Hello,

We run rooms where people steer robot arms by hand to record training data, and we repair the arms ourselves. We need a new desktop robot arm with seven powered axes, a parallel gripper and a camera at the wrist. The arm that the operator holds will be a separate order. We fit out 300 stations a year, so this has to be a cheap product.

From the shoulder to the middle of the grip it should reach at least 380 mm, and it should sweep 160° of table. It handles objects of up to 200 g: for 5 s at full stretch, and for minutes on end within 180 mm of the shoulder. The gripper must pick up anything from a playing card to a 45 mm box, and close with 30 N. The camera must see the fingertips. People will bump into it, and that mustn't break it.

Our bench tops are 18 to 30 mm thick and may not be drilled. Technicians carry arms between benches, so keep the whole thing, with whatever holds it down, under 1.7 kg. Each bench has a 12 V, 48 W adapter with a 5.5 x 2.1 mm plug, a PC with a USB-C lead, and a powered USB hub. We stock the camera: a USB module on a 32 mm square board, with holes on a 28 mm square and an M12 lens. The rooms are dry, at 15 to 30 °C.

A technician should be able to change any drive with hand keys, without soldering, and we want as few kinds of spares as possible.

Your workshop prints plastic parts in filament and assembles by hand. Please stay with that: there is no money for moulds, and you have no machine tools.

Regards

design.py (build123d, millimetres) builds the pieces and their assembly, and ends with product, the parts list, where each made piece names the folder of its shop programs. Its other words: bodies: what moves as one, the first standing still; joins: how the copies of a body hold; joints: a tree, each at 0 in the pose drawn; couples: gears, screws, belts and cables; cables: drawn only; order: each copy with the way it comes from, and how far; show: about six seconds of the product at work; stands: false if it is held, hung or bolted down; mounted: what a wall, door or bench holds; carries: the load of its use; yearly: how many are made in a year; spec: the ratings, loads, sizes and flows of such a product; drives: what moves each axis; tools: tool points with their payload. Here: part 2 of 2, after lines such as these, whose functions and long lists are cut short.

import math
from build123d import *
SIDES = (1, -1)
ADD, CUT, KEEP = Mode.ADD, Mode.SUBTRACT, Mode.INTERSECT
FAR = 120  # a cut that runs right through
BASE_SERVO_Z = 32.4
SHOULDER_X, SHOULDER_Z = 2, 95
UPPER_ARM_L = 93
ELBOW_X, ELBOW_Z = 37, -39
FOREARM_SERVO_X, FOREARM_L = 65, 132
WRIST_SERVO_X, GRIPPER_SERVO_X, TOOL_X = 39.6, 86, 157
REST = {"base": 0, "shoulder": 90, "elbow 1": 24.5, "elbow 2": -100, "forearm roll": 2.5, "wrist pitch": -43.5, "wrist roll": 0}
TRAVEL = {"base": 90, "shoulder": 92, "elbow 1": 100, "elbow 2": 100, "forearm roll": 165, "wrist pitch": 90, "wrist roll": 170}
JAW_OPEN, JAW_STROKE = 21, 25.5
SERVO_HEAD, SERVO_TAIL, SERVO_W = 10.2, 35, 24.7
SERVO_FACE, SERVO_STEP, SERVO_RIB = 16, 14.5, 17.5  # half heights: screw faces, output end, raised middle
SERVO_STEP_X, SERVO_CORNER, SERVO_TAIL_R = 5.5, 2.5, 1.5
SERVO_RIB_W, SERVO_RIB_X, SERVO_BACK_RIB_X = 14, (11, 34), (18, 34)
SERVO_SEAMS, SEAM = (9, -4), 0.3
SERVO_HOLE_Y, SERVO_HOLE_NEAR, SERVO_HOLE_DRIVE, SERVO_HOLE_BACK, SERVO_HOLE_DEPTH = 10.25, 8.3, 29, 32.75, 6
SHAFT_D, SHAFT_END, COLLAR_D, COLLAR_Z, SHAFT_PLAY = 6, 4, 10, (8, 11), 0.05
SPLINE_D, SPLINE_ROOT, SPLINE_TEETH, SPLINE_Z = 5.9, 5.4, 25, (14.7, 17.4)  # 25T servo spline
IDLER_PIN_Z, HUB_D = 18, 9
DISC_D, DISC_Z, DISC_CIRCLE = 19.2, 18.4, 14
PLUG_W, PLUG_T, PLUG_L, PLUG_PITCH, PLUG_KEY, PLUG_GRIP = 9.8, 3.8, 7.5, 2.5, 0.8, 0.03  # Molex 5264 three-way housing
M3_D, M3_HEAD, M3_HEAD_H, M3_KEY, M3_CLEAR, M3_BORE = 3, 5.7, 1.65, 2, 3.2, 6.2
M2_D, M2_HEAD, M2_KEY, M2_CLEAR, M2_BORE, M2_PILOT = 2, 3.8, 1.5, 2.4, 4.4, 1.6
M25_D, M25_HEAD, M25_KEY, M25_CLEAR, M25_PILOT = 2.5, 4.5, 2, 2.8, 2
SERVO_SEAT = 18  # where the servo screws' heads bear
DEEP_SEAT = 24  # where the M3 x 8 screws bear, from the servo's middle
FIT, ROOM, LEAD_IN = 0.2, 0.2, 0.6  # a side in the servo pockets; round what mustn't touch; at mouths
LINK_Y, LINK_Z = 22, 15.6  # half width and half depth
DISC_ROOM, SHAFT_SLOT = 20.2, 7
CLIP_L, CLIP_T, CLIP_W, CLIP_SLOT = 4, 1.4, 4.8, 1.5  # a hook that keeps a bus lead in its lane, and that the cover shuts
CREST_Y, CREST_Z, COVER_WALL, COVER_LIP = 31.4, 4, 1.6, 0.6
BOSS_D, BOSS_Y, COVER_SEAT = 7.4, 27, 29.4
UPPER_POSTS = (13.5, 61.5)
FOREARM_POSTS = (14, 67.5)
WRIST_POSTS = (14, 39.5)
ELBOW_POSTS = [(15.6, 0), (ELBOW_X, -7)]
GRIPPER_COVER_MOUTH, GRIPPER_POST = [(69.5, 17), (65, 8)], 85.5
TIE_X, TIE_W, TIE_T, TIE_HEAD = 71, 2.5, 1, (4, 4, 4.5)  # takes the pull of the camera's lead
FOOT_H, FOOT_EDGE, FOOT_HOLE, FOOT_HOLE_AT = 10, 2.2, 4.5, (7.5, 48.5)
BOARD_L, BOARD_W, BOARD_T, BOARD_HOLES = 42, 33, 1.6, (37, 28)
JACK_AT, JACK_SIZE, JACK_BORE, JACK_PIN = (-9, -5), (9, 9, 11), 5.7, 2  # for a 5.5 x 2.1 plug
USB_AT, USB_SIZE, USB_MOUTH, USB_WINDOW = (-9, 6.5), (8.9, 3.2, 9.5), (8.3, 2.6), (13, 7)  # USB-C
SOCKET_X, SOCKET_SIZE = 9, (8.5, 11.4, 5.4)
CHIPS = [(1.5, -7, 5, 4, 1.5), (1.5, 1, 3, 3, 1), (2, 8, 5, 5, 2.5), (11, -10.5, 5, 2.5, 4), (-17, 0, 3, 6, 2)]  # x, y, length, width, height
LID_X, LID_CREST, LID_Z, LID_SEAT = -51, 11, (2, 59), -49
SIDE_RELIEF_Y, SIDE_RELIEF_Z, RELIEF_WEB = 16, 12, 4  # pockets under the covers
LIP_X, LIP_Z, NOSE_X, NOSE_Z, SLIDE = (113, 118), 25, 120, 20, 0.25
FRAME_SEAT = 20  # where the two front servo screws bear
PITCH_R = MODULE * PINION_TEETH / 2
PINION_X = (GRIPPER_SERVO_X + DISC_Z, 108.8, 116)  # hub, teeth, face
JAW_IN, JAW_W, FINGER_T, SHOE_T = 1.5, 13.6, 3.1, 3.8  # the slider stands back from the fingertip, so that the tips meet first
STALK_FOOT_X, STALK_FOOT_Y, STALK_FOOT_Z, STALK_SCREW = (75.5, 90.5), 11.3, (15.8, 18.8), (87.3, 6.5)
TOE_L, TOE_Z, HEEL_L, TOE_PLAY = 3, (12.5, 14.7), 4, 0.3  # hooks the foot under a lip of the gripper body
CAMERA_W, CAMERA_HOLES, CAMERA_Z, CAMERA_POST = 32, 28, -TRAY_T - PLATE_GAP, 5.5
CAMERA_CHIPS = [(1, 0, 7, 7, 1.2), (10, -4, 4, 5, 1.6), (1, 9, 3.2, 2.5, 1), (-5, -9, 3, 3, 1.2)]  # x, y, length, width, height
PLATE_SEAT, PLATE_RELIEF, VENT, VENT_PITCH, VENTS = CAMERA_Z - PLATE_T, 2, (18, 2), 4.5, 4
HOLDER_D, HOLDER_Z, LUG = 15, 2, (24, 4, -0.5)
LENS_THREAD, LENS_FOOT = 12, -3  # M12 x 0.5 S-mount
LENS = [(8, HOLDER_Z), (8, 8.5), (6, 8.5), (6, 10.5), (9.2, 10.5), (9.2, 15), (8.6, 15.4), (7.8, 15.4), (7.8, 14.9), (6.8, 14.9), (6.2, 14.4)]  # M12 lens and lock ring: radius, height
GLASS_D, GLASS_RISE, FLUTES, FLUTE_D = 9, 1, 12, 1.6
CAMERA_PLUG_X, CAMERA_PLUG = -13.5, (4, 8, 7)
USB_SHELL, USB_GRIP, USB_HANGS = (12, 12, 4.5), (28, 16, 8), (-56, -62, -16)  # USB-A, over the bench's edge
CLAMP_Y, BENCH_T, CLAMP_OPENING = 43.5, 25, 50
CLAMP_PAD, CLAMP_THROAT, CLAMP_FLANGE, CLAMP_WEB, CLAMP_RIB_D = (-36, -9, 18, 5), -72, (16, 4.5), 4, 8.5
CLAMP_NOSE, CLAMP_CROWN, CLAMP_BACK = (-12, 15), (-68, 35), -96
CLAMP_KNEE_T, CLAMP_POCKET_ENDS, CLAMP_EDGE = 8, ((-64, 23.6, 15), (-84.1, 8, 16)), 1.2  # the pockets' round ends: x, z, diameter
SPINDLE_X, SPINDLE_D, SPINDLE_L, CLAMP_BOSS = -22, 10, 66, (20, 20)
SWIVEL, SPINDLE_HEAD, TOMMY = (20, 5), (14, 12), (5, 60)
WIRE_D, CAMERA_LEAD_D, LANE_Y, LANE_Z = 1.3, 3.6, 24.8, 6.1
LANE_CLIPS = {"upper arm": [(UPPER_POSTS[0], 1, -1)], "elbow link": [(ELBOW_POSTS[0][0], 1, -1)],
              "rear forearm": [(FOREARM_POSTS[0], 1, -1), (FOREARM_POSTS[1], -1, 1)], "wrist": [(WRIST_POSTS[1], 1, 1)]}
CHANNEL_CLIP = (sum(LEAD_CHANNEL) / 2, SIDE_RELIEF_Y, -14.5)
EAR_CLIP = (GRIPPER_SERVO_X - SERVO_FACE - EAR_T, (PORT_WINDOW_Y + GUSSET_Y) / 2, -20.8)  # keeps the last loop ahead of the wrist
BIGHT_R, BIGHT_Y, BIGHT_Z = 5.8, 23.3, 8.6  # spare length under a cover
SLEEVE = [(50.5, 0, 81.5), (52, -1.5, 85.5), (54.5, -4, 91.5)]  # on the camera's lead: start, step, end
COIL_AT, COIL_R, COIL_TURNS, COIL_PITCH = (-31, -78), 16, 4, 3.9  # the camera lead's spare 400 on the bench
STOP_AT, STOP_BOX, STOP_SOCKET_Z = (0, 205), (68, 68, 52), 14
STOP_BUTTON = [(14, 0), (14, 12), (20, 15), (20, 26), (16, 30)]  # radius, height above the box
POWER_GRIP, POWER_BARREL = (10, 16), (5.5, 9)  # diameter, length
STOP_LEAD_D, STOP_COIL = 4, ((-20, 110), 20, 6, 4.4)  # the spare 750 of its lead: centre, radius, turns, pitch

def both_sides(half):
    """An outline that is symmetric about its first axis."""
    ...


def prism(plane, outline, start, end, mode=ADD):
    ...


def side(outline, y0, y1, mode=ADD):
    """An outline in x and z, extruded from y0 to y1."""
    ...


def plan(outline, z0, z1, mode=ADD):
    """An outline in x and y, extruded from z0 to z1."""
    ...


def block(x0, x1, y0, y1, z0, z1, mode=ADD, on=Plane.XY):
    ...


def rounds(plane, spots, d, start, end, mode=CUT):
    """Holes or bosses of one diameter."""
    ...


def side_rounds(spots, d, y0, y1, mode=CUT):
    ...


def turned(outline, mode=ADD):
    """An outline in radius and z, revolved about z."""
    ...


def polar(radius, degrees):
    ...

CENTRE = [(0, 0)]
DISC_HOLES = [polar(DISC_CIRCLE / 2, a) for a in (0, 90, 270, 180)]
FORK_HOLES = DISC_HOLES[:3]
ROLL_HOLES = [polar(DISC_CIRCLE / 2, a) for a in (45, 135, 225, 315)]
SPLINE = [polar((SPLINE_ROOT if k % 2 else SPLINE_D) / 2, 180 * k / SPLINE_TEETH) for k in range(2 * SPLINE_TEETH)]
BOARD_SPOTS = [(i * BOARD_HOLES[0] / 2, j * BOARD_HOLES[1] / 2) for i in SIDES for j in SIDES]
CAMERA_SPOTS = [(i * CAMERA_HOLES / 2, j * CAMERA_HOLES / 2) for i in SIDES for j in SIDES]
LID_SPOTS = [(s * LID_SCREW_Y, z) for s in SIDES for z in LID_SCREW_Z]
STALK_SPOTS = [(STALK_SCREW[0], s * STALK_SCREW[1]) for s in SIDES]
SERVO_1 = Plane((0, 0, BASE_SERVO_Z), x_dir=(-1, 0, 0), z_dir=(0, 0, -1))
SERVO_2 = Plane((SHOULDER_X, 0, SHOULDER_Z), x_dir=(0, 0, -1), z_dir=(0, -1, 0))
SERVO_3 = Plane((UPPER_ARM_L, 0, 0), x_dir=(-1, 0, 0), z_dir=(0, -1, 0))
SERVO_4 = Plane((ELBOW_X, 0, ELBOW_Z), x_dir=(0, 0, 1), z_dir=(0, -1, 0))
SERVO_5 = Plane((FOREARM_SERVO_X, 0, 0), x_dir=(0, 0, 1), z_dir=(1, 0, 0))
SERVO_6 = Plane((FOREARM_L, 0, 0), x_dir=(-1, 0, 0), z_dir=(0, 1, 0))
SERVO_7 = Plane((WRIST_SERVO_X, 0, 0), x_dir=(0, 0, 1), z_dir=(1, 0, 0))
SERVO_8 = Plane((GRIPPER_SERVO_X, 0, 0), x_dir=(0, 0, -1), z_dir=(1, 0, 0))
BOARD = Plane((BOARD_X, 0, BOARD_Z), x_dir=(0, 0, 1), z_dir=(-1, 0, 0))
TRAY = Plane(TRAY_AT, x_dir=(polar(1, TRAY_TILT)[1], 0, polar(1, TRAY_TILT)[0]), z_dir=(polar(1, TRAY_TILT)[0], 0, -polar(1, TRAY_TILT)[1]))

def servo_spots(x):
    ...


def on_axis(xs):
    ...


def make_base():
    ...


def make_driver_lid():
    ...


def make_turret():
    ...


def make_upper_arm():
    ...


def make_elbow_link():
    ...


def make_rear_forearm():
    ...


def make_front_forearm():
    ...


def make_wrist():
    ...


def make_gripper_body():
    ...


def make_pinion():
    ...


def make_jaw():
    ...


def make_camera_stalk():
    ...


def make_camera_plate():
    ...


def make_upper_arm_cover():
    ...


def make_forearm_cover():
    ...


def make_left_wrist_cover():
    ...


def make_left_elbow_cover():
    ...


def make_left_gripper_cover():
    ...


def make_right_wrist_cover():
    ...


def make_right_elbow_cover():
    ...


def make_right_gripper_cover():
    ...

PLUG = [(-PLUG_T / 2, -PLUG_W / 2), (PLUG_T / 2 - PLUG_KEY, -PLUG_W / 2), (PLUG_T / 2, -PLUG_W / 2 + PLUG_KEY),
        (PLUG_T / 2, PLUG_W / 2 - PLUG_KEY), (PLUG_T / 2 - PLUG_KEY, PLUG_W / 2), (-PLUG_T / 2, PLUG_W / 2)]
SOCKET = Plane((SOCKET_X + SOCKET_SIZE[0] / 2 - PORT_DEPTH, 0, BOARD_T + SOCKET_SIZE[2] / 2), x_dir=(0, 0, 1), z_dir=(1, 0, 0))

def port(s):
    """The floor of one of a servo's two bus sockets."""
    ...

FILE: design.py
def make_servo_case():
    half = SERVO_W / 2
    with BuildPart() as case:
        with BuildSketch() as outline:
            Polygon(*both_sides([(-SERVO_HEAD, half - SERVO_CORNER), (SERVO_CORNER - SERVO_HEAD, half), (SERVO_TAIL, half)]), align=None)
            fillet(outline.vertices().group_by(Axis.X)[-1], SERVO_TAIL_R)
        extrude(amount=SERVO_FACE, both=True)
        for z in SERVO_SEAMS:  # the joints between the three sections
            with BuildSketch(Plane.XY.offset(z)):
                Rectangle(FAR, FAR)
                offset(outline.sketch, -SEAM, mode=CUT)
            extrude(amount=SEAM, mode=CUT)
        for s, rib in zip(SIDES, (SERVO_RIB_X, SERVO_BACK_RIB_X)):
            block(-FAR, SERVO_STEP_X, -FAR, FAR, s * SERVO_STEP, s * FAR, CUT)
            rounds(Plane.XY, CENTRE, DISC_ROOM, s * SERVO_STEP, s * FAR)
            block(*rib, -SERVO_RIB_W / 2, SERVO_RIB_W / 2, s * SERVO_FACE, s * SERVO_RIB)
            holes = servo_spots(SERVO_HOLE_NEAR) + servo_spots(SERVO_HOLE_DRIVE if s > 0 else SERVO_HOLE_BACK)
            rounds(Plane.XY, holes, M2_PILOT, s * (SERVO_FACE - SERVO_HOLE_DEPTH), s * FAR)
            prism(port(s), PLUG, 0, FAR, CUT)
        # the pin and shoulder that the idler disc turns on, and the output shaft's bearing
        rounds(Plane.XY, CENTRE, HUB_D, -SERVO_FACE + SHAFT_PLAY, -SERVO_STEP, ADD)
        rounds(Plane.XY, CENTRE, SHAFT_D, -IDLER_PIN_Z, -SERVO_STEP, ADD)
        rounds(Plane.XY, CENTRE, SHAFT_D + SHAFT_PLAY, SHAFT_END - SHAFT_PLAY, FAR)
        rounds(Plane.XY, CENTRE, COLLAR_D + SHAFT_PLAY, COLLAR_Z[0] - SHAFT_PLAY, COLLAR_Z[1] + SHAFT_PLAY)
    return case.part


def make_servo_output():
    with BuildPart() as output:
        rounds(Plane.XY, CENTRE, SHAFT_D, SHAFT_END, SPLINE_Z[0], ADD)
        rounds(Plane.XY, CENTRE, COLLAR_D, *COLLAR_Z, ADD)
        plan(SPLINE, *SPLINE_Z)
        rounds(Plane.XY, CENTRE, M3_D, COLLAR_Z[1], FAR)
    return output.part


def make_drive_disc():
    with BuildPart() as disc:
        rounds(Plane.XY, CENTRE, DISC_D, SERVO_FACE, DISC_Z, ADD)
        chamfer(disc.edges().filter_by(GeomType.CIRCLE), SEAM)
        rounds(Plane.XY, CENTRE, HUB_D, SPLINE_Z[0], SERVO_FACE, ADD)
        plan(SPLINE, *SPLINE_Z, CUT)
        rounds(Plane.XY, CENTRE, M3_CLEAR, 0, FAR)
        rounds(Plane.XY, DISC_HOLES, M3_D, 0, FAR)
    return disc.part


def make_idler_disc():
    with BuildPart() as disc:
        rounds(Plane.XY, CENTRE, DISC_D, -DISC_Z, -SERVO_FACE, ADD)
        chamfer(disc.edges().filter_by(GeomType.CIRCLE), SEAM)
        rounds(Plane.XY, CENTRE, SHAFT_D + SHAFT_PLAY, -FAR, 0)
        rounds(Plane.XY, DISC_HOLES, M3_D, -FAR, 0)
    return disc.part


def make_bus_plug():
    with BuildPart() as plug:
        plan(PLUG, 0, PLUG_L)
        for s in SIDES:  # friction ribs
            block(s * (PLUG_T / 2 - PLUG_KEY), s * (PLUG_T / 2 + PLUG_GRIP), -PLUG_PITCH, PLUG_PITCH, LEAD_IN, PLUG_L - 1)
        rounds(Plane.XY, [(0, k * PLUG_PITCH) for k in (-1, 0, 1)], WIRE_D + ROOM, PLUG_L - 1, PLUG_L)
    return plug.part


def make_button_screw(length):
    with BuildPart() as screw:
        with BuildSketch(Plane.XZ):
            with BuildLine():
                Polyline((M3_HEAD / 2, 0.25), (M3_HEAD / 2, 0), (M3_D / 2, 0), (M3_D / 2, 0.35 - length), (M3_D / 2 - 0.35, -length), (0, -length), (0, M3_HEAD_H), (1.2, M3_HEAD_H))
                RadiusArc((1.2, M3_HEAD_H), (M3_HEAD / 2, 0.25), M3_D)
            make_face()
        revolve(axis=Axis.Z)
        with BuildSketch(Plane.XY.offset(M3_HEAD_H)):
            RegularPolygon(M3_KEY / 2, 6, major_radius=False)
        extrude(amount=-1, mode=CUT)
    return screw.part


def make_socket_screw(d, head, key, length):
    edge = d / 10
    with BuildPart() as screw:
        turned([(0, -length), (d / 2 - edge, -length), (d / 2, edge - length), (d / 2, 0), (head / 2, 0), (head / 2, d - edge), (head / 2 - edge, d), (0, d)])
        with BuildSketch(Plane.XY.offset(d)):
            RegularPolygon(key / 2, 6, major_radius=False)
        extrude(amount=-0.55 * d, mode=CUT)
    return screw.part


def standing(x, y, length, width, height, mode=ADD):
    """A part that stands on the driver board."""
    block(x - length / 2, x + length / 2, y - width / 2, y + width / 2, BOARD_T, BOARD_T + height, mode)


def make_driver_board():
    with BuildPart() as board:
        with BuildSketch():
            RectangleRounded(BOARD_L, BOARD_W, 2)
        extrude(amount=BOARD_T)
        rounds(Plane.XY, BOARD_SPOTS, M25_CLEAR, 0, BOARD_T)
        for chip in CHIPS:
            standing(*chip)
    return board.part


def make_power_jack():
    with BuildPart() as jack:
        standing(*JACK_AT, *JACK_SIZE)
        rounds(Plane.XY, [JACK_AT], JACK_BORE, BOARD_T + 1.5, FAR)
        rounds(Plane.XY, [JACK_AT], JACK_PIN, BOARD_T, BOARD_T + JACK_SIZE[2] - 1.5, ADD)
    return jack.part


def make_usb_socket():
    with BuildPart() as socket:
        for size, foot, mode in ((USB_SIZE[:2], 0, ADD), (USB_MOUTH, 3, CUT)):
            with BuildSketch(Plane.XY.offset(BOARD_T + foot)):
                with Locations(USB_AT):
                    SlotOverall(*size)
            extrude(amount=USB_SIZE[2] - foot, mode=mode)
        standing(*USB_AT, 6.7, 0.7, USB_SIZE[2] - 1)
    return socket.part


def make_bus_socket():
    with BuildPart() as socket:
        standing(SOCKET_X, 0, *SOCKET_SIZE)
        prism(SOCKET, PLUG, 0, FAR, CUT)
    return socket.part


def make_camera_board():
    top = CAMERA_Z + BOARD_T
    with BuildPart() as board:
        block(-CAMERA_W / 2, CAMERA_W / 2, -CAMERA_W / 2, CAMERA_W / 2, CAMERA_Z, top)
        rounds(Plane.XY, CAMERA_SPOTS, M2_CLEAR, CAMERA_Z, top)
        for x, y, length, width, height in CAMERA_CHIPS:
            block(x - length / 2, x + length / 2, y - width / 2, y + width / 2, CAMERA_Z - height, CAMERA_Z)
        rounds(Plane.XY, CENTRE, HOLDER_D, top, HOLDER_Z, ADD)
        with BuildSketch(Plane.XY.offset(top)):
            SlotOverall(*LUG[:2])
        extrude(amount=LUG[2] - top)
        rounds(Plane.XY, CENTRE, LENS_THREAD, top, HOLDER_Z)
    return board.part


def make_camera_lens():
    with BuildPart() as lens:
        turned([(0, LENS_FOOT), (LENS_THREAD / 2, LENS_FOOT), (LENS_THREAD / 2, HOLDER_Z), *LENS, (0, LENS[-1][1])])
        rounds(Plane.XY, [polar(LENS[0][0] + 0.3, k * 360 / FLUTES) for k in range(FLUTES)], FLUTE_D, HOLDER_Z, LENS[1][1])
    return lens.part


def make_camera_glass():
    floor = LENS[-1][1]
    with BuildPart() as glass:
        with BuildSketch(Plane.XZ):
            with BuildLine():
                Polyline((0, floor + GLASS_RISE), (0, floor), (GLASS_D / 2, floor))
                TangentArc((0, floor + GLASS_RISE), (GLASS_D / 2, floor), tangent=(1, 0))
            make_face()
        revolve(axis=Axis.Z)
    return glass.part


def make_camera_plug():
    length, width, height = CAMERA_PLUG
    with BuildPart() as plug:
        block(CAMERA_PLUG_X - length / 2, CAMERA_PLUG_X + length / 2, -width / 2, width / 2, CAMERA_Z - height, CAMERA_Z)
    return plug.part


def make_cable_tie():
    r, inside = CAMERA_LEAD_D / 2, COVER_WALL - CREST_Y
    with BuildPart() as tie:
        for grow, mode in ((TIE_T, ADD), (0, CUT)):
            block(TIE_X - r - grow, TIE_X + r + grow, -CREST_Y - r, inside + grow, -TIE_W / 2, TIE_W / 2, mode)
            rounds(Plane.XY, [(TIE_X, -CREST_Y - r)], 2 * (r + grow), -TIE_W / 2, TIE_W / 2, mode)
        block(TIE_X + r + ROOM, TIE_X + r + TIE_HEAD[0], -CREST_Y - TIE_HEAD[1], -CREST_Y, -TIE_HEAD[2] / 2, TIE_HEAD[2] / 2)
    return tie.part


def make_usb_grip():
    length, width, height = USB_GRIP
    with BuildPart() as grip:
        block(0, length, -width / 2, width / 2, 0, height)
        fillet(grip.edges().filter_by(Axis.X), 2)
    return grip.part


def make_usb_shell():
    (length, width, height), x, z = USB_SHELL, USB_GRIP[0], USB_GRIP[2] / 2
    with BuildPart() as shell:
        block(x, x + length, -width / 2, width / 2, z - height / 2, z + height / 2)
        block(x + 3, x + length, SEAM - width / 2, width / 2 - SEAM, z, z + height / 2 - SEAM, CUT)
    return shell.part


def make_power_plug():
    with BuildPart() as plug:
        rounds(Plane.XY, CENTRE, POWER_GRIP[0], 0, POWER_GRIP[1], ADD)
        rounds(Plane.XY, CENTRE, POWER_BARREL[0], -POWER_BARREL[1], 0, ADD)
        rounds(Plane.XY, CENTRE, JACK_PIN - 2 * PLUG_GRIP, -POWER_BARREL[1], -1)  # its contact grips the jack's pin
    return plug.part


def make_stop_box():
    length, width, height = STOP_BOX
    with BuildPart() as box:
        block(-length / 2, length / 2, -width / 2, width / 2, 0, height)
        fillet(box.edges().filter_by(Axis.Z), 4)
        # the socket for the adapter's plug
        rounds(Plane.YZ, [(0, STOP_SOCKET_Z)], JACK_BORE, -length / 2, JACK_SIZE[2] - 1.5 - length / 2)
        rounds(Plane.YZ, [(0, STOP_SOCKET_Z)], JACK_PIN, 1.5 - length / 2, JACK_SIZE[2] - length / 2, ADD)
    return box.part


def make_stop_button():
    with BuildPart() as button:
        turned([(0, 0), *STOP_BUTTON, (0, STOP_BUTTON[-1][1])])
    return button.part


CLAMP_JAW = FOOT_H - CLAMP_OPENING  # the top of the clamp's lower arm


def make_clamp_frame():
    width, flange = CLAMP_FLANGE
    bend = CLAMP_CROWN[0] - CLAMP_BACK
    keel = CLAMP_JAW - 22
    inner = FOOT_H + 2
    with BuildPart() as frame:
        with BuildLine(Plane.XZ) as spine:
            TangentArc(CLAMP_CROWN, CLAMP_NOSE, tangent=(1, 0))
            RadiusArc((CLAMP_BACK, CLAMP_CROWN[1] - bend), CLAMP_CROWN, bend)
            Line((CLAMP_BACK, CLAMP_CROWN[1] - bend), (CLAMP_BACK, keel + bend))
            RadiusArc((CLAMP_CROWN[0], keel), (CLAMP_BACK, keel + bend), bend)
            TangentArc((CLAMP_CROWN[0], keel), (SPINDLE_X - 6, CLAMP_JAW - 12), tangent=(1, 0))
        path = spine.wire()
        with BuildSketch(Plane(path @ 0, z_dir=path % 0)):
            Circle(CLAMP_RIB_D / 2)
        sweep(path=path)
        throat = [(CLAMP_NOSE[0], inner + 1), (CLAMP_THROAT - 1, inner + 1), (CLAMP_THROAT - 1, CLAMP_JAW - 1), (SPINDLE_X - 6, CLAMP_JAW - 1)]
        ends = [Vector(x, 0, z) for x, z in (CLAMP_NOSE, *throat, (SPINDLE_X - 6, CLAMP_JAW - 12))]
        extrude(Face(Wire([*path.edges(), *Wire.make_polygon(ends, close=False).edges()])), amount=CLAMP_WEB / 2, both=True)
        with BuildPart() as lining:
            with BuildSketch(Plane.XZ):
                for grow, mode in ((flange, ADD), (0, CUT)):
                    with Locations((CLAMP_THROAT - grow, (inner + CLAMP_JAW) / 2)):
                        RectangleRounded(FAR, inner - CLAMP_JAW + 2 * grow, 3 + grow, align=(Align.MIN, Align.CENTER), mode=mode)
                with Locations((SPINDLE_X, 0)):
                    Rectangle(2 * FAR, 2 * FAR, align=(Align.MIN, Align.CENTER), mode=CUT)
            extrude(amount=width / 2, both=True)
            fillet([e for e in lining.edges() if abs(e.center().Y) > width / 4 and e.center().X < SPINDLE_X - 1], CLAMP_EDGE)
        with BuildPart():  # the full knee between the two pockets
            (x, _, _), (_, z, _) = CLAMP_POCKET_ENDS
            side_rounds([(CLAMP_CROWN[0], CLAMP_CROWN[1] - bend)], 2 * bend - 1, -CLAMP_KNEE_T / 2, CLAMP_KNEE_T / 2, ADD)
            side([(x, inner + 2), (x, FAR), (-FAR, FAR), (-FAR, z), (CLAMP_THROAT - 2, z), (CLAMP_THROAT - 2, inner - 1), (CLAMP_THROAT + 1, inner + 2)], -FAR, FAR, KEEP)
            for x, z, d in CLAMP_POCKET_ENDS:
                side_rounds([(x, z)], d, -FAR, FAR)
        with BuildPart() as pad:
            block(*CLAMP_PAD[:2], -CLAMP_PAD[2] / 2, CLAMP_PAD[2] / 2, FOOT_H, FOOT_H + CLAMP_PAD[3] + 2)
            fillet(pad.edges(), 1.5)
        rounds(Plane.XY, [(SPINDLE_X, 0)], CLAMP_BOSS[0], CLAMP_JAW - CLAMP_BOSS[1], CLAMP_JAW + 1, ADD)
        rounds(Plane.XY, [(SPINDLE_X, 0)], SPINDLE_D, -FAR, 0)
    return frame.part


def make_clamp_spindle():
    end = -SWIVEL[1] - SPINDLE_L + SPINDLE_HEAD[1]
    with BuildPart() as spindle:
        turned([(0, 0), (SWIVEL[0] / 2, 0), (SWIVEL[0] / 2, -2), (SPINDLE_D / 2, -SWIVEL[1]), (SPINDLE_D / 2, end), (SPINDLE_HEAD[0] / 2, end),
                (SPINDLE_HEAD[0] / 2, end - SPINDLE_HEAD[1]), (0, end - SPINDLE_HEAD[1])])
        rounds(Plane.YZ, [(0, end - SPINDLE_HEAD[1] / 2)], TOMMY[0], -TOMMY[1] / 2, TOMMY[1] / 2, ADD)
    return spindle.part


# ======================================================================== the chain of links
def pitch(x, z, degrees):
    return Pos(x, 0, z) * Rot(0, -degrees, 0)


BENCH_Z = BENCH_T + SWIVEL[1] + SPINDLE_L  # the bench top, above the clamps' lower ends
LINK = {"base": Pos(0, 0, BENCH_Z) * Rot(0, 0, 180)}
LINK["turret"] = LINK["base"] * Rot(0, 0, REST["base"])
LINK["upper arm"] = LINK["turret"] * pitch(SHOULDER_X, SHOULDER_Z, 90 + REST["shoulder"])
LINK["elbow link"] = LINK["upper arm"] * pitch(UPPER_ARM_L, 0, REST["elbow 1"])
LINK["rear forearm"] = LINK["elbow link"] * pitch(ELBOW_X, ELBOW_Z, REST["elbow 2"] - 90)
LINK["front forearm"] = LINK["rear forearm"] * Rot(REST["forearm roll"], 0, 0)
LINK["wrist"] = LINK["front forearm"] * pitch(FOREARM_L, 0, REST["wrist pitch"])
LINK["gripper"] = LINK["wrist"] * Rot(REST["wrist roll"], 0, 0)
LINK["pinion"] = LINK["gripper"] * Plane((PINION_X[0], 0, 0), x_dir=(0, 0, 1), z_dir=(1, 0, 0)).location
LINK["left jaw"] = LINK["gripper"] * Pos(0, JAW_OPEN, 0)
LINK["right jaw"] = LINK["gripper"] * Rot(180, 0, 0) * Pos(0, JAW_OPEN, 0)


def point(frame, *xyz):
    return (frame * Pos(*xyz)).position


def way(frame, *xyz):
    return point(frame, *xyz) - frame.position


PLACES, BODIES, ORDER, JOINS, DRIVES = {}, {body: [] for body in LINK}, [], [], []


def copy_of(piece, body, place):
    PLACES.setdefault(piece, []).append(place)
    BODIES[body].append(name := f"{piece}-{len(PLACES[piece])}")
    return name


def put(piece, body, place, comes_from, travel):
    """One copy, and its step of assembly; comes_from is a direction in the copy's own frame."""
    ORDER.append({"put": [name := copy_of(piece, body, place)], "from": way(place, *comes_from), "travel": travel})
    return name


def screws(piece, body, frame, spots, seat, s=1, travel=14):
    """Screws whose heads bear at z = seat in the frame, and face +z or -z."""
    places = [frame * Pos(x, y, seat) * Rot(0 if s > 0 else 180, 0, 0) for x, y in spots]
    ORDER.append({"put": [copy_of(piece, body, place) for place in places], "from": way(frame, 0, 0, s), "travel": travel})


def servo(joint, body, moves, seat, disc, head_first=False, ports=SIDES, front=("Servo screw", SERVO_HOLE_DRIVE, SERVO_SEAT)):
    """A servo in its pocket, with its screws, discs and plugs; disc is the frame of the discs' holes."""
    at = LINK[body] * seat.location
    case, output = copy_of("Servo case", body, at), copy_of("Servo output", moves, disc)
    ORDER.append({"put": [case, output], "from": way(at, 1 if head_first else -1, 0, 0), "travel": 50 if head_first else 32})
    screws(front[0], body, at, servo_spots(front[1]), front[2], 1, 22)
    screws("Servo screw", body, at, servo_spots(SERVO_HOLE_BACK), -SERVO_SEAT, -1, 18)
    put("Drive disc", moves, disc, (0, 0, 1), 12)
    screws("Disc screw", moves, disc, CENTRE, DISC_Z)
    if not head_first:
        put("Idler disc", moves, disc, (0, 0, -1), 6)
    for s in ports:  # the plugs are pushed in by hand and hold by their friction ribs
        JOINS.append([put("Bus plug", body, at * port(s).location, (0, 0, 1), 12), case, "press"])
    # 12 V, 1:345: 1 N m rated, 2.9 N m at stall, 45 rpm
    DRIVES.append({"joint": joint, "by": [case, output], "rated": 1.0, "peak": 2.9, "speed": 270, "brake": False})


def fork_discs(body, s):
    """The frame of a fork's discs, with the drive disc on side s."""
    return LINK[body] * Plane((0, 0, 0), x_dir=(1, 0, 0), z_dir=(0, s, 0)).location


def forked(piece, body):
    put(piece, body, LINK[body], (1, 0, 0), 22)
    fork_screws(body)


def fork_screws(body):
    for s in SIDES:
        screws("Disc screw", body, fork_discs(body, s), FORK_HOLES, LINK_Y)


def rolled(piece, body, seat):
    put(piece, body, LINK[body], (1, 0, 0), 10)
    screws("Long disc screw", body, LINK[body] * seat.location, ROLL_HOLES, DEEP_SEAT, 1, 20)


def covers(body, pieces, spots):
    for s, piece in zip(SIDES, pieces):
        turn = Rot(180 if s < 0 and pieces[0] == pieces[1] else 0, 0, 0)
        put(piece, body, LINK[body] * turn, (0, 1 if pieces[0] == pieces[1] else s, 0), 10)
        screws("Cover screw", body, LINK[body] * Plane.XZ.location, spots, -s * COVER_SEAT, -s)


put("Base", "base", LINK["base"], (0, 0, 1), 10)
TURRET_DISCS = LINK["turret"] * SERVO_1.location * Rot(0, 0, 180)
servo("base", "base", "turret", SERVO_1, TURRET_DISCS)
put("Turret", "turret", LINK["turret"], (1, 0, 0), 30)
screws("Disc screw", "turret", TURRET_DISCS, FORK_HOLES, LINK_Y)
screws("Long disc screw", "turret", TURRET_DISCS, DISC_HOLES, -DEEP_SEAT, -1, 42)
servo("shoulder", "turret", "upper arm", SERVO_2, fork_discs("upper arm", -1))
forked("Upper arm", "upper arm")
servo("elbow 1", "upper arm", "elbow link", SERVO_3, fork_discs("elbow link", -1))
forked("Elbow link", "elbow link")
servo("elbow 2", "elbow link", "rear forearm", SERVO_4, fork_discs("rear forearm", -1))
forked("Rear forearm", "rear forearm")
servo("forearm roll", "rear forearm", "front forearm", SERVO_5, LINK["front forearm"] * SERVO_5.location * Rot(0, 0, 45), True)
rolled("Front forearm", "front forearm", SERVO_5)
servo("wrist pitch", "front forearm", "wrist", SERVO_6, fork_discs("wrist", 1))
HAND = len(ORDER)  # wrist and gripper are built aside
put("Wrist", "wrist", LINK["wrist"], (1, 0, 0), 22)
servo("wrist roll", "wrist", "gripper", SERVO_7, LINK["gripper"] * SERVO_7.location * Rot(0, 0, 45), True)
rolled("Gripper body", "gripper", SERVO_7)
servo("gripper", "gripper", "pinion", SERVO_8, LINK["pinion"] * Pos(0, 0, -DISC_Z), True, (-1,), ("Cover screw", SERVO_HOLE_NEAR, FRAME_SEAT))
ORDER[-1]["path"] = [way(LINK["gripper"], -12, 0, 0), way(LINK["gripper"], 0, 0, -12)]

for jaw in ("left jaw", "right jaw"):
    put("Jaw", jaw, LINK[jaw], (0, 1, 0), 50)
put("Pinion", "pinion", LINK["pinion"], (0, 0, 1), 70)
screws("Pinion screw", "pinion", LINK["pinion"], DISC_HOLES, PINION_X[2] - PINION_X[0], 1, 20)
ORDER[HAND:] = [{"group": "hand", "steps": ORDER[HAND:]}, {"put": ["@hand"], "from": way(LINK["wrist"], 1, 0, 0), "travel": 22}]
fork_screws("wrist")
covers("upper arm", ["Upper arm cover"] * 2, on_axis(UPPER_POSTS))
covers("elbow link", ["Left elbow cover", "Right elbow cover"], ELBOW_POSTS)
covers("rear forearm", ["Forearm cover"] * 2, on_axis(FOREARM_POSTS))
covers("wrist", ["Left wrist cover", "Right wrist cover"], on_axis(WRIST_POSTS))
covers("gripper", ["Left gripper cover", "Right gripper cover"], on_axis([GRIPPER_POST]))

ORDER.append({"put": [copy_of("Camera stalk", "gripper", LINK["gripper"])], "path": [way(LINK["gripper"], TOE_L, 0, 0), way(LINK["gripper"], 0, 0, 8)]})
screws("Stalk screw", "gripper", LINK["gripper"], STALK_SPOTS, STALK_FOOT_Z[1], 1, 10)
CAMERA_AT = LINK["gripper"] * TRAY.location
CAMERA_PARTS = ("Camera board", "Camera lens", "Camera glass", "Camera plug")
ORDER.append({"put": [copy_of(piece, "gripper", CAMERA_AT) for piece in CAMERA_PARTS], "from": way(CAMERA_AT, 0, 0, -1), "travel": 24})
JOINS.append(["Camera glass-1", "Camera lens-1", "glue"])
put("Camera plate", "gripper", CAMERA_AT, (0, 0, -1), 10)
screws("Cover screw", "gripper", CAMERA_AT, CAMERA_SPOTS, PLATE_SEAT, -1, 10)

ORDER.append({"put": [copy_of("Cable tie", "gripper", LINK["gripper"])], "in_place": "tied"})
JOINS.append(["Cable tie-1", "Right gripper cover-1", "tie"])

USB_PLUG_AT = LINK["base"] * Pos(*USB_HANGS) * Rot(0, 90, 0) * Pos(0, 0, -USB_GRIP[2] / 2)
ORDER.append({"put": [copy_of(piece, "base", USB_PLUG_AT) for piece in ("USB grip", "USB shell")], "from": (0, 0, 1), "travel": 10})

BOARD_AT = LINK["base"] * BOARD.location
BOARD_PARTS = ("Driver board", "Power jack", "USB socket", "Bus socket")
ORDER.append({"put": [copy_of(piece, "base", BOARD_AT) for piece in BOARD_PARTS], "from": way(BOARD_AT, 0, 0, 1), "travel": 12})
JOINS += [[f"{piece}-1", "Driver board-1", "solder"] for piece in BOARD_PARTS[1:]]
screws("Board screw", "base", BOARD_AT, BOARD_SPOTS, BOARD_T)
JOINS.append([put("Bus plug", "base", BOARD_AT * SOCKET.location, (0, 0, 1), 10), "Bus socket-1", "press"])
put("Driver lid", "base", LINK["base"], (-1, 0, 0), 10)
screws("Cover screw", "base", LINK["base"] * Plane.YZ.location, LID_SPOTS, LID_SEAT, -1)
for s in SIDES:
    at = LINK["base"] * Pos(0, s * CLAMP_Y, 0)
    clamp = [copy_of("Clamp frame", "base", at), copy_of("Clamp spindle", "base", at * Pos(SPINDLE_X, 0, -BENCH_T))]
    ORDER.append({"put": clamp, "from": way(at, -1, 0, 0), "travel": 45})

POWER_PLUG_AT = BOARD_AT * Pos(*JACK_AT, BOARD_T + JACK_SIZE[2])
STOP_BOX_AT = LINK["base"] * Pos(*STOP_AT, 0)
STOP_BUTTON_AT = STOP_BOX_AT * Pos(0, 0, STOP_BOX[2])
ORDER.append({"put": [copy_of("Stop box", "base", STOP_BOX_AT), copy_of("Stop button", "base", STOP_BUTTON_AT)], "from": (0, 0, 1), "travel": 10})
JOINS.append([put("Power plug", "base", POWER_PLUG_AT, (0, 0, 1), 12), "Power jack-1", "press"])


# ======================================================================== leads
def on(body, *points, flat=False):
    """Points of a lead that move with a link; flat: there the ribbon lies flat against the link's side, or against a face with that normal."""
    normal = way(LINK[body], *((0, 1, 0) if flat is True else flat)) if flat else None
    return [(body, point(LINK[body], *p), normal) for p in points]


def lane(body, y, z, *xs):
    return on(body, *((x, y * LANE_Y, z * LANE_Z) for x in xs), flat=True)


def clipped(body, k=0):
    """The way through one of a link's clips."""
    x, y, z = LANE_CLIPS[body][k]
    return on(body, *((x + u * CLIP_L, y * (LINK_Y + CLIP_SLOT / 2), z * LANE_Z) for u in (-1, 0, 1)), flat=True)


def bight(body, x):
    """A U of spare lead that hangs from the left upper lane, and is drawn out as the joint next to it turns."""
    shoulder = [(-2 * BIGHT_R + u, LANE_Y, LANE_Z - BIGHT_R + v) for u, v in (polar(BIGHT_R, a) for a in (90, 55, 20))]
    belly = [(u, BIGHT_Y, BIGHT_R - BIGHT_Z + v) for u, v in (polar(BIGHT_R, a) for a in (200, 235))]
    half = shoulder + belly
    return on(body, *((x + u, y, z) for u, y, z in [*half, (0, BIGHT_Y, -BIGHT_Z), *((-u, y, z) for u, y, z in reversed(half))]), flat=True)


def coil(at=COIL_AT, r=COIL_R, turns=COIL_TURNS, rise=COIL_PITCH, d=CAMERA_LEAD_D, start=90):
    """Turns that lie on each other, wound from the top down."""
    ring = [polar(r, start + angle) for angle in range(0, 360 * turns + 1, 45)]
    return on("base", *((at[0] + u, at[1] + v, d / 2 + rise * (turns - k / 8)) for k, (u, v) in enumerate(ring)))


def plug_at(body, seat, s):
    return body, LINK[body] * seat.location * port(s).location


def ribbon(start, route, end):
    """The three wires of a flat bus lead, pin for pin from plug to plug; it twists evenly between the places where it lies flat."""
    stops = [(start[0], point(start[1], 0, 0, PLUG_L), None), *route, (end[0], point(end[1], 0, 0, PLUG_L), None)]
    spots = [p for _, p, _ in stops]
    heads = [way(start[1], 0, 0, 1), *(((b - a).normalized() + (c - b).normalized()).normalized() for a, b, c in zip(spots, spots[1:], spots[2:])), way(end[1], 0, 0, -1)]
    wide, run, twists = [way(start[1], 0, 1, 0)], [0], {0: 0}
    for k in range(1, len(stops)):
        between = heads[k - 1] + heads[k]
        wide.append(wide[-1] - between * (2 * wide[-1].dot(heads[k]) / between.dot(between)))
        run.append(run[-1] + (spots[k] - spots[k - 1]).length)
        last = k == len(stops) - 1
        if last or stops[k][2]:
            aim, period, before = way(end[1], 0, 1, 0) if last else stops[k][2].cross(heads[k]), 2 * math.pi if last else math.pi, twists[max(twists)]
            twists[k] = before + math.remainder(math.atan2(wide[k].cross(aim).dot(heads[k]), wide[k].dot(aim)) - before, period)
    wires = [[], [], []]
    for k, (body, spot, _) in enumerate(stops):
        a, b = max(i for i in twists if i <= k), min(i for i in twists if i >= k)
        twist = twists[a] + (twists[b] - twists[a]) * ((run[k] - run[a]) / (run[b] - run[a]) if b > a else 0)
        spread = PLUG_PITCH if k in (0, len(stops) - 1) else WIRE_D * 1.05
        step = (wide[k] * math.cos(twist) + heads[k].cross(wide[k]) * math.sin(twist)) * spread
        for i, wire in enumerate(wires):
            wire.append([body, spot + step * (i - 1), heads[k]])
    return [{"d": WIRE_D, "finish": finish, "through": wire} for finish, wire in zip(("white plastic", "#d0281e plastic", "black plastic"), wires)]


def cord(d, finish, route):
    spots = [p for _, p, _ in route]
    heads = [(spots[min(k + 1, len(spots) - 1)] - spots[max(k - 1, 0)]).normalized() for k in range(len(spots))]
    return {"d": d, "finish": finish, "through": [[body, p, head] for (body, p, _), head in zip(route, heads)]}


# 12 V rail: a short-circuit-proof 12 V 4 A adapter, through the stop switch and the driver board's jack, feeds all eight servos over the red (+12 V) and black (0 V) wires, 22 AWG.
#   A servo takes 2.7 A at stall. Its bridge chops the supply, so that a held torque T takes 2.7 A x (T / 2.9 N m) squared, and the electronics 0.03 A.
#   The chain takes 1.8 A with the payload 240 from the shoulder, 1.4 A stretched out and empty, and 3.5 A stretched out with the payload.
#   The controller adds up the currents that the servos report: it slows a move at the plugs' 3 A, and allows up to the adapter's 4 A for 10 s.
#   The stop switch breaks the +12 V wire ahead of the jack and latches. After a stop the controller keeps the drives off until the operator starts them again.
#   The arm has no brakes or fans.
# Data: the white wire, half-duplex TTL at 1 Mbit/s from the board's USB-C port. Each servo holds its own H-bridge, magnetic encoder and temperature sensor.
#   Set in the servos: the ranges; the gripper closes with its rated 1 N m at most, and after 2 s holds with 0.7 N m, whose 1.9 W its case sheds.
#   Duty: the payload is carried within the drives' rating to about 200 from the shoulder, and for 10 s at full reach, which warms the shoulder by 6 K.
#   When a servo reports 50 C, the controller sets the load down and folds the arm under power, as PLA softens at 55; the servos' own cut-out stays at 70 C.
# 5 V rail: 0.2 A from a powered USB hub to the camera, over its own four-core lead.
CABLES = [
    # driver board to the base servo
    *ribbon(("base", BOARD_AT * SOCKET.location),
            on("base", (-42.8, 0, 56), (-39, -1, 61.3), (-32.5, -3, 59.6), (-26, -4, 53.8), (-18.5, -5, 53.6)), plug_at("base", SERVO_1, -1)),
    # base servo to the shoulder servo
    *ribbon(plug_at("base", SERVO_1, 1),
            on("base", (-18.5, 4.8, 53.6), (-24, 3, 54.2), (-28.5, 1.5, 60), (-30, 3, 68), (-34, 9, 74.5), (-30, 17, 73.5))
            + on("turret", (-20, 26, 68.5), (-11, 29, 69), (-4.5, 26.5, 73), (-3.2, 23, 77.2), (-3.2, 20, 79.8)), plug_at("turret", SERVO_2, -1)),
    # shoulder servo to the first elbow servo: out under the sweep of the cover's skirt, round its crest, and in along the axis
    *ribbon(plug_at("turret", SERVO_2, 1),
            on("turret", (7.2, 20, 79.8), (7.2, 23.5, 77.3), (7.8, 28, 76.8), (8.5, 32.3, 80), (8.5, 34.5, 86))
            + on("upper arm", (-5, 32.5, -1), (-4, 27.5, -4)) + on("upper arm", (1, 25, -5.8), flat=True) + clipped("upper arm")
            + on("upper arm", (23, 23.4, -3.5), flat=True) + lane("upper arm", 1, 1, 30) + bight("upper arm", 47) + lane("upper arm", 1, 1, 63)
            + on("upper arm", (69, 24.6, 4.5), (74.5, 23.5, 3.3), (78.3, 20.3, 4.7), flat=True), plug_at("upper arm", SERVO_3, -1)),
    # first to second elbow servo
    *ribbon(plug_at("upper arm", SERVO_3, 1),
            on("upper arm", (78.8, 23, -5))
            + on("elbow link", (-10.5, 27, 2.5), (-5.5, 26.5, 7.5), (1, 26, 9), (5.5, 26, 4.5), (6.5, 25.5, -1.5), flat=True) + clipped("elbow link")
            + on("elbow link", (25, 23.5, -6.5), (30, 24, -11), (31.2, 24.2, -19), (31.8, 21.5, -24.2), flat=True), plug_at("elbow link", SERVO_4, 1)),
    # second elbow servo to the forearm roll servo, with a loop for the elbow's whole swing, and its spare length stowed under the left cover
    *ribbon(plug_at("elbow link", SERVO_4, -1),
            on("elbow link", (40, 22, -24), (36, 28, -22.5)) + on("rear forearm", (3.5, 33, -13.5), (1.5, 34, -9), (0, 30.5, -5.5), (2.5, 25, -5))
            + clipped("rear forearm") + lane("rear forearm", 1, -1, 28, 72, 79)
            + on("rear forearm", (83.5, LANE_Y, -4.3), (85.2, LANE_Y, 0), (83.5, LANE_Y, 4.3), flat=True) + lane("rear forearm", 1, 1, 79, 72, 50, 42)
            + on("rear forearm", (33, 19, 6.1), (28, 9.5, 9.5), (26, 5.6, 17), (28.5, 5.2, 23.5), (35.5, 5.2, 23.5), (39.5, 5.2, 17.5), (44.5, 5.2, 14.2)), plug_at("rear forearm", SERVO_5, -1)),
    # forearm roll servo to the wrist pitch servo, with a loop for the roll
    *ribbon(plug_at("rear forearm", SERVO_5, 1),
            on("rear forearm", (42, -5.2, 13.5), (36, -8, 9), (34.5, -16, 6.3), (39, -23, 6.1)) + lane("rear forearm", -1, 1, 47, 55) + clipped("rear forearm", 1) + lane("rear forearm", -1, 1, 81)
            + on("rear forearm", (88, -28, 5), (89, -42, -2), (80, -50, -12), (78, -38, -20)) + on("front forearm", (90, -28, -21), (103, -29, -12), (112, -26.5, -5.8), (117.3, -21.5, -5.2)),
            plug_at("front forearm", SERVO_6, -1)),
    # wrist pitch servo to the wrist roll servo, close behind the wrist's ears, where the forearm doesn't reach
    *ribbon(plug_at("front forearm", SERVO_6, 1),
            on("front forearm", (118, -22, 5.2), (118, -29, 6.5), (121, -34, 12)) + on("wrist", (11, -31, 22), (16, -22, 24), (17.2, -13, 23), (17.2, -7.5, 19.5), (19, -5.4, 15)),
            plug_at("wrist", SERVO_7, 1)),
    # wrist roll servo to the gripper servo: a free loop of 95 between two clips, of which a full roll asks 88; the last loop stays ahead of the wrist
    *ribbon(plug_at("wrist", SERVO_7, -1),
            on("wrist", (19, 5.4, 15), (17.2, 7.5, 19.5), (17.2, 13, 22), (16.8, 19.5, 20)) + on("wrist", (15.5, 23.3, 14.5), (17, 23.3, 9), (23, 23.3, 6.3), flat=True)
            + clipped("wrist") + lane("wrist", 1, 1, 53) + on("wrist", (58, 26.3, 7.5), flat=True)
            + on("gripper", (70.5, 49, 29.5), (76.5, 56, 38), (81, 52, 38), (77, 41, 28.5), (71, 30, 22), (66, 24, 17.5))
            + on("gripper", (66.3, 22.8, 12), (71, 22.5, 8), (76, 21, 1.5), (CHANNEL_CLIP[0], 17.5, -6.5), flat=True)
            + on("gripper", *((CHANNEL_CLIP[0], SIDE_RELIEF_Y + CLIP_SLOT / 2, CHANNEL_CLIP[2] + u * CLIP_L) for u in (1, 0, -1)), flat=True)
            + on("gripper", (74.5, 20, -24), (69.5, 23.5, -29.5), (64.5, 27, -27.5), (64, 24.5, -22))
            + on("gripper", *((EAR_CLIP[0] - CLIP_SLOT / 2, EAR_CLIP[1] + u * CLIP_L, EAR_CLIP[2]) for u in (1, 0, -1)), flat=(1, 0, 0))
            + on("gripper", (64.5, 2.5, -21), (64, -3, -19), (65.5, -5.2, -15.2)), plug_at("gripper", SERVO_8, -1)),
    # the camera's four twisted cores, the stepped sleeve where they join, and its lead
    *(cord(1.1, finish, [("gripper", point(CAMERA_AT, CAMERA_PLUG_X, y, CAMERA_Z - CAMERA_PLUG[2]), None)]
           + on("gripper", (56.5, y, 67), (52.3 - y * 0.3, y * 0.7, 73), Vector(SLEEVE[0]) + Vector(-0.45, 0.15, 0) * y))
      for finish, y in (("black plastic", -2.7), ("#2a9d6a plastic", -0.9), ("white plastic", 0.9), ("#d0281e plastic", 2.7))),
    cord(CAMERA_LEAD_D + 0.4, "black rubber", on("gripper", *SLEEVE[:2])),
    cord(CAMERA_LEAD_D + 1.2, "black rubber", on("gripper", *SLEEVE[1:])),
    cord(CAMERA_LEAD_D, "black rubber",
         on("gripper", *SLEEVE[1:], (60, -9, 95.5), (67, -16, 94), (74, -24, 86), (79.5, -28, 73), (80.5, -28, 62), (75.5, -28, 48), (66, -30, 35), (65, -31.5, 22))
         + on("gripper", *((TIE_X, -CREST_Y - CAMERA_LEAD_D / 2, z) for z in (7, 0, -7)), (72, -37, -22))
         + on("base", (47, -45, 50), (37, -52, 28), (18, -62.5, 13.5), (-6, -63, 12)) + coil()
         + on("base", (USB_HANGS[0] + 14, USB_HANGS[1], CAMERA_LEAD_D / 2), (USB_HANGS[0] + 4, USB_HANGS[1], -2), (*USB_HANGS[:2], -11), USB_HANGS)),
    # the stop switch's lead, from the driver board's jack over the left clamp
    cord(STOP_LEAD_D, "black rubber",
         [("base", point(POWER_PLUG_AT, 0, 0, POWER_GRIP[1]), None)]
         + on("base", (-80, -4, 24), (-90, 6, 30), (-86, 20, 38), (-72, 33, 44), (-54, 44, 46), (-34, 56, 43), (-16, 70, 38), (-3, 88, 31))
         + coil(*STOP_COIL, STOP_LEAD_D, 0)
         + on("base", (0, 132, STOP_LEAD_D / 2), (0, 152, 5), (0, STOP_AT[1] - STOP_BOX[1] / 2, 10))),
]

if __name__ == "__main__":
    base, lid, turret, upper_arm, elbow_link = make_base(), make_driver_lid(), make_turret(), make_upper_arm(), make_elbow_link()
    rear_forearm, front_forearm, wrist, gripper_body = make_rear_forearm(), make_front_forearm(), make_wrist(), make_gripper_body()
    pinion, jaw, stalk, camera_plate = make_pinion(), make_jaw(), make_camera_stalk(), make_camera_plate()
    upper_cover, forearm_cover = make_upper_arm_cover(), make_forearm_cover()
    case, output, drive_disc, idler_disc, plug = make_servo_case(), make_servo_output(), make_drive_disc(), make_idler_disc(), make_bus_plug()
    m3x6, m3x8, m3x14 = make_button_screw(6), make_button_screw(8), make_button_screw(14)
    m2x6, m2x8 = (make_socket_screw(M2_D, M2_HEAD, M2_KEY, length) for length in (6, 8))
    m25x8 = make_socket_screw(M25_D, M25_HEAD, M25_KEY, 8)
    clamp_frame, clamp_spindle = make_clamp_frame(), make_clamp_spindle()
    assembly = Compound(children=[
        LINK["base"] * base,  # Base-1
        LINK["base"] * lid,  # Driver lid-1
        LINK["turret"] * turret,  # Turret-1
        LINK["upper arm"] * upper_arm,  # Upper arm-1
        LINK["elbow link"] * elbow_link,  # Elbow link-1
        LINK["rear forearm"] * rear_forearm,  # Rear forearm-1
        LINK["front forearm"] * front_forearm,  # Front forearm-1
        LINK["wrist"] * wrist,  # Wrist-1
        LINK["gripper"] * gripper_body,  # Gripper body-1
        LINK["pinion"] * pinion,  # Pinion-1
        LINK["left jaw"] * jaw,  # Jaw-1
        LINK["right jaw"] * jaw,  # Jaw-2
        LINK["gripper"] * stalk,  # Camera stalk-1
        CAMERA_AT * camera_plate,  # Camera plate-1
        *[at * upper_cover for at in PLACES["Upper arm cover"]],  # Upper arm cover
        *[at * forearm_cover for at in PLACES["Forearm cover"]],  # Forearm cover
        LINK["elbow link"] * make_left_elbow_cover(),  # Left elbow cover-1
        LINK["elbow link"] * make_right_elbow_cover(),  # Right elbow cover-1
        LINK["wrist"] * make_left_wrist_cover(),  # Left wrist cover-1
        LINK["wrist"] * make_right_wrist_cover(),  # Right wrist cover-1
        LINK["gripper"] * make_left_gripper_cover(),  # Left gripper cover-1
        LINK["gripper"] * make_right_gripper_cover(),  # Right gripper cover-1
        *[at * case for at in PLACES["Servo case"]],  # Servo case
        *[at * output for at in PLACES["Servo output"]],  # Servo output
        *[at * drive_disc for at in PLACES["Drive disc"]],  # Drive disc
        *[at * idler_disc for at in PLACES["Idler disc"]],  # Idler disc
        *[at * plug for at in PLACES["Bus plug"]],  # Bus plug
        *[at * m3x6 for at in PLACES["Disc screw"]],  # Disc screw
        *[at * m3x8 for at in PLACES["Long disc screw"]],  # Long disc screw
        *[at * m3x14 for at in PLACES["Pinion screw"]],  # Pinion screw
        *[at * m2x6 for at in PLACES["Servo screw"]],  # Servo screw
        *[at * m2x8 for at in PLACES["Cover screw"]],  # Cover screw
        *[at * m25x8 for at in PLACES["Stalk screw"]],  # Stalk screw
        *[at * m25x8 for at in PLACES["Board screw"]],  # Board screw
        BOARD_AT * make_driver_board(),  # Driver board-1
        BOARD_AT * make_power_jack(),  # Power jack-1
        BOARD_AT * make_usb_socket(),  # USB socket-1
        BOARD_AT * make_bus_socket(),  # Bus socket-1
        CAMERA_AT * make_camera_board(),  # Camera board-1
        CAMERA_AT * make_camera_lens(),  # Camera lens-1
        CAMERA_AT * make_camera_glass(),  # Camera glass-1
        CAMERA_AT * make_camera_plug(),  # Camera plug-1
        LINK["gripper"] * make_cable_tie(),  # Cable tie-1
        USB_PLUG_AT * make_usb_grip(),  # USB grip-1
        USB_PLUG_AT * make_usb_shell(),  # USB shell-1
        *[at * clamp_frame for at in PLACES["Clamp frame"]],  # Clamp frame
        *[at * clamp_spindle for at in PLACES["Clamp spindle"]],  # Clamp spindle
        POWER_PLUG_AT * make_power_plug(),  # Power plug-1
        STOP_BOX_AT * make_stop_box(),  # Stop box-1
        STOP_BUTTON_AT * make_stop_button(),  # Stop button-1
    ])

PRINTED = ["Base", "Driver lid", "Turret", "Upper arm", "Elbow link", "Rear forearm", "Front forearm", "Wrist", "Gripper body", "Pinion", "Jaw",
           "Camera stalk", "Camera plate", "Upper arm cover", "Forearm cover", "Left elbow cover", "Right elbow cover", "Left wrist cover",
           "Right wrist cover", "Left gripper cover", "Right gripper cover"]
SERVO = "STS3215 serial bus servo 12 V 2.7 A, 1:345, 2.9 N m, 12-bit magnetic encoder"
DRIVER = "serial bus servo driver board 12 V 5 A with USB-C and 5.5 x 2.1 jack"
CAMERA = "USB camera module 1080p 5 V 1 W, 32 x 32, M12 lens"
USB_PLUG = "USB-A plug, moulded on the camera's lead"
CLAMP = "C-clamp, 50 opening, deep throat"
POWER_PLUG = "5.5 x 2.1 plug, moulded on the stop switch's lead"
STOP_SWITCH = "latching stop switch 22 mm in a box, 12 V DC 5 A, with a 5.5 x 2.1 socket and a 1 m lead"
PER_DEGREE = math.radians(PITCH_R)  # a jaw's travel


def tapped(d, lead, spots, z0, z1):
    return [{"male": False, "d": d, "pitch": lead, "from": [x, y, z0], "to": [x, y, z1]} for x, y in spots]


def self_tapping(d, lead, length, grams):
    return {"bought": f"socket head self-tapping screw M{d}x{length}", "material": "stainless steel 304", "finish": "stainless steel", "grams": grams,
            "threads": [{"male": True, "d": d, "pitch": -lead, "from": [0, 0, 0], "to": [0, 0, -length]}]}


# folded, the links lie on each other: the arm opens before these axes have their whole range
OPENED = {"shoulder": {"elbow 2": 145}, "elbow 1": {"elbow 2": 160, "shoulder": -90}, "wrist pitch": {"elbow 2": 100}, "wrist roll": {"elbow 2": 100}}


def hinge(name, parent, moves, at, axis):
    return {"name": name, "type": "hinge", "on": parent, "moves": moves, "at": point(LINK[moves], *at), "axis": way(LINK[moves], *axis),
            "range": [-TRAVEL[name] - REST[name], TRAVEL[name] - REST[name]], **({"after": OPENED[name]} if name in OPENED else {})}


product = {
    "name": "Follower arm",
    "yearly": 300,
    "pieces": {
        **{name: {"folder": name.lower().replace(" ", "_"), "material": "PLA", "finish": "#222226 plastic"} for name in PRINTED},
        "Servo case": {"bought": SERVO, "material": "PA6-GF30", "finish": "#161618 plastic", "grams": 48},
        "Servo output": {"bought": SERVO, "material": "steel", "finish": "steel", "grams": 4, "threads": tapped(M3_D, 0.5, CENTRE, SPLINE_Z[1], COLLAR_Z[1])},
        "Drive disc": {"bought": "servo drive disc 19.2, 25T spline, 4 x M3 on 14", "material": "aluminium", "finish": "aluminium", "grams": 1.7,
                       "threads": tapped(M3_D, 0.5, DISC_HOLES, DISC_Z, SERVO_FACE)},
        "Idler disc": {"bought": "servo idler disc 19.2, 6 bore, 4 x M3 on 14", "material": "aluminium", "finish": "aluminium", "grams": 1.5,
                       "threads": tapped(M3_D, 0.5, DISC_HOLES, -DISC_Z, -SERVO_FACE)},
        "Bus plug": {"bought": "Molex 5264 three-way plug, 2.5 pitch, on its lead", "material": "PA6", "finish": "#2c2c2e plastic", "grams": 0.3},
        # the M3 screws have a nylon locking patch, and take the whole 2.4 of thread that a disc has
        "Disc screw": {"bought": "ISO7380 M3x6", "finish": "stainless steel"},
        "Long disc screw": {"bought": "ISO7380 M3x8", "finish": "stainless steel"},
        "Pinion screw": {"bought": "ISO7380 M3x14", "finish": "stainless steel"},
        "Servo screw": self_tapping(M2_D, 0.4, 6, 0.3),
        "Cover screw": self_tapping(M2_D, 0.4, 8, 0.35),
        "Stalk screw": self_tapping(M25_D, 0.45, 8, 0.55),
        "Board screw": self_tapping(M25_D, 0.45, 8, 0.55),
        "Driver board": {"bought": DRIVER, "material": "FR4", "finish": "#173a6b plastic", "grams": 7},
        "Power jack": {"bought": DRIVER, "material": "PBT-GF30", "finish": "black plastic", "grams": 2},
        "USB socket": {"bought": DRIVER, "material": "stainless steel 304", "finish": "stainless steel", "grams": 1},
        "Bus socket": {"bought": DRIVER, "material": "PA6", "finish": "white plastic", "grams": 0.5},
        "Camera board": {"bought": CAMERA, "material": "FR4", "finish": "black plastic", "grams": 5, "threads": tapped(LENS_THREAD, 0.5, CENTRE, HOLDER_Z, CAMERA_Z + BOARD_T)},
        "Camera lens": {"bought": CAMERA, "material": "aluminium", "finish": "black plastic", "grams": 5,
                        "threads": [{"male": True, "d": LENS_THREAD, "pitch": 0.5, "from": [0, 0, HOLDER_Z], "to": [0, 0, LENS_FOOT]}]},
        "Camera glass": {"bought": CAMERA, "material": "glass", "finish": "clear", "grams": 0.1},
        "Camera plug": {"bought": CAMERA, "material": "PA6", "finish": "#77746c plastic", "grams": 0.3},
        "Cable tie": {"bought": "cable tie 2.5 x 100, cut flush", "material": "PA6", "finish": "black plastic", "grams": 0.1},
        "USB grip": {"bought": USB_PLUG, "material": "PVC", "finish": "black plastic", "grams": 4},
        "USB shell": {"bought": USB_PLUG, "material": "steel", "finish": "nickel", "grams": 2},
        "Clamp frame": {"bought": CLAMP, "material": "ductile iron", "finish": "#f06410 paint", "grams": 260,
                        "threads": tapped(SPINDLE_D, 1.5, [(SPINDLE_X, 0)], CLAMP_JAW + 1, CLAMP_JAW - CLAMP_BOSS[1])},
        "Clamp spindle": {"bought": CLAMP, "material": "steel", "finish": "zinc steel", "grams": 60,
                          "threads": [{"male": True, "d": SPINDLE_D, "pitch": 1.5, "from": [0, 0, -SWIVEL[1]], "to": [0, 0, SPINDLE_HEAD[1] - SWIVEL[1] - SPINDLE_L]}]},
        "Power plug": {"bought": POWER_PLUG, "material": "PVC", "finish": "black plastic", "grams": 5},
        "Stop box": {"bought": STOP_SWITCH, "material": "PA6", "finish": "#e8b414 plastic", "grams": 65},
        "Stop button": {"bought": STOP_SWITCH, "material": "PA6", "finish": "#d0281e plastic", "grams": 40},
    },
    "bodies": BODIES,
    "joins": JOINS,
    "joints": [
        hinge("base", "base", "turret", (0, 0, BASE_SERVO_Z), (0, 0, 1)),
        hinge("shoulder", "turret", "upper arm", (0, 0, 0), (0, -1, 0)),
        hinge("elbow 1", "upper arm", "elbow link", (0, 0, 0), (0, -1, 0)),
        hinge("elbow 2", "elbow link", "rear forearm", (0, 0, 0), (0, -1, 0)),
        hinge("forearm roll", "rear forearm", "front forearm", (FOREARM_SERVO_X + DISC_Z, 0, 0), (1, 0, 0)),
        hinge("wrist pitch", "front forearm", "wrist", (0, 0, 0), (0, -1, 0)),
        hinge("wrist roll", "wrist", "gripper", (WRIST_SERVO_X + DISC_Z, 0, 0), (1, 0, 0)),
        {"name": "gripper", "type": "hinge", "on": "gripper", "moves": "pinion", "at": LINK["pinion"].position, "axis": way(LINK["pinion"], 0, 0, -1),
         "range": [-JAW_OPEN / PER_DEGREE, (JAW_STROKE - JAW_OPEN) / PER_DEGREE]},
        *({"name": jaw, "type": "slide", "on": "gripper", "moves": jaw, "at": point(LINK[jaw], LIP_X[1], JAW_W / 2, 0), "axis": way(LINK[jaw], 0, 1, 0),
           "range": [-JAW_OPEN, JAW_STROKE - JAW_OPEN]} for jaw in ("left jaw", "right jaw")),
    ],
    "couples": [{"follows": jaw, "drive": "gripper", "ratio": PER_DEGREE, "between": [copy, "Pinion-1"]} for jaw, copy in (("left jaw", "Jaw-1"), ("right jaw", "Jaw-2"))],
    "drives": DRIVES,
    "tools": [{"on": "Gripper body-1", "at": point(LINK["gripper"], TOOL_X, 0, 0), "payload_kg": 0.2}],
    "cables": CABLES,
    "order": ORDER,
    "stands": False,
    "mounted": ["Base-1", "Clamp spindle-1", "Clamp spindle-2"],
    "show": [
        {"move": {"shoulder": -60, "elbow 1": -35, "elbow 2": 95, "wrist pitch": 10, "gripper": 20}, "seconds": 1.2},
        {"move": {"base": -40, "shoulder": -95, "elbow 1": -40, "elbow 2": 105, "wrist pitch": -11}, "seconds": 1},
        {"move": {"gripper": -60}, "seconds": 0.5},
        {"move": {"base": 10, "shoulder": -70, "elbow 1": -25, "elbow 2": 110, "forearm roll": 70, "wrist pitch": 50, "wrist roll": -100}, "seconds": 1.2},
        {"move": {"base": 50, "shoulder": -95, "elbow 1": -40, "elbow 2": 105, "forearm roll": 0, "wrist pitch": -11, "wrist roll": 0}, "seconds": 1.2},
        {"move": {"gripper": 20}, "seconds": 0.4},
        {"move": {"base": 0, "shoulder": -60, "elbow 1": -35, "elbow 2": 95, "wrist pitch": 10}, "seconds": 0.8},
    ],
    "spec": {"grams": 1610, "volts": 12, "watts": 48,
             # a knock on the camera, at which the wrist pitch servo gives way at its stall torque
             "loads": [{"on": "Camera stalk-1", "newtons": 41, "way": way(LINK["gripper"], 1, 0, 0), "at": point(CAMERA_AT, 0, 0, 0)}],
             # at the rated torque each rack gets 42 N; rails, lips and teeth have PTFE grease, which leaves 32 N between the fingers
             "work": [{"drive": "gripper", "by": "motor", "out": "left jaw", "travel": JAW_STROKE, "newtons": 30, "rated": 1000}]},
    "carries": [{"on": ["Jaw-1", "Jaw-2"], "newtons": 2}],
}
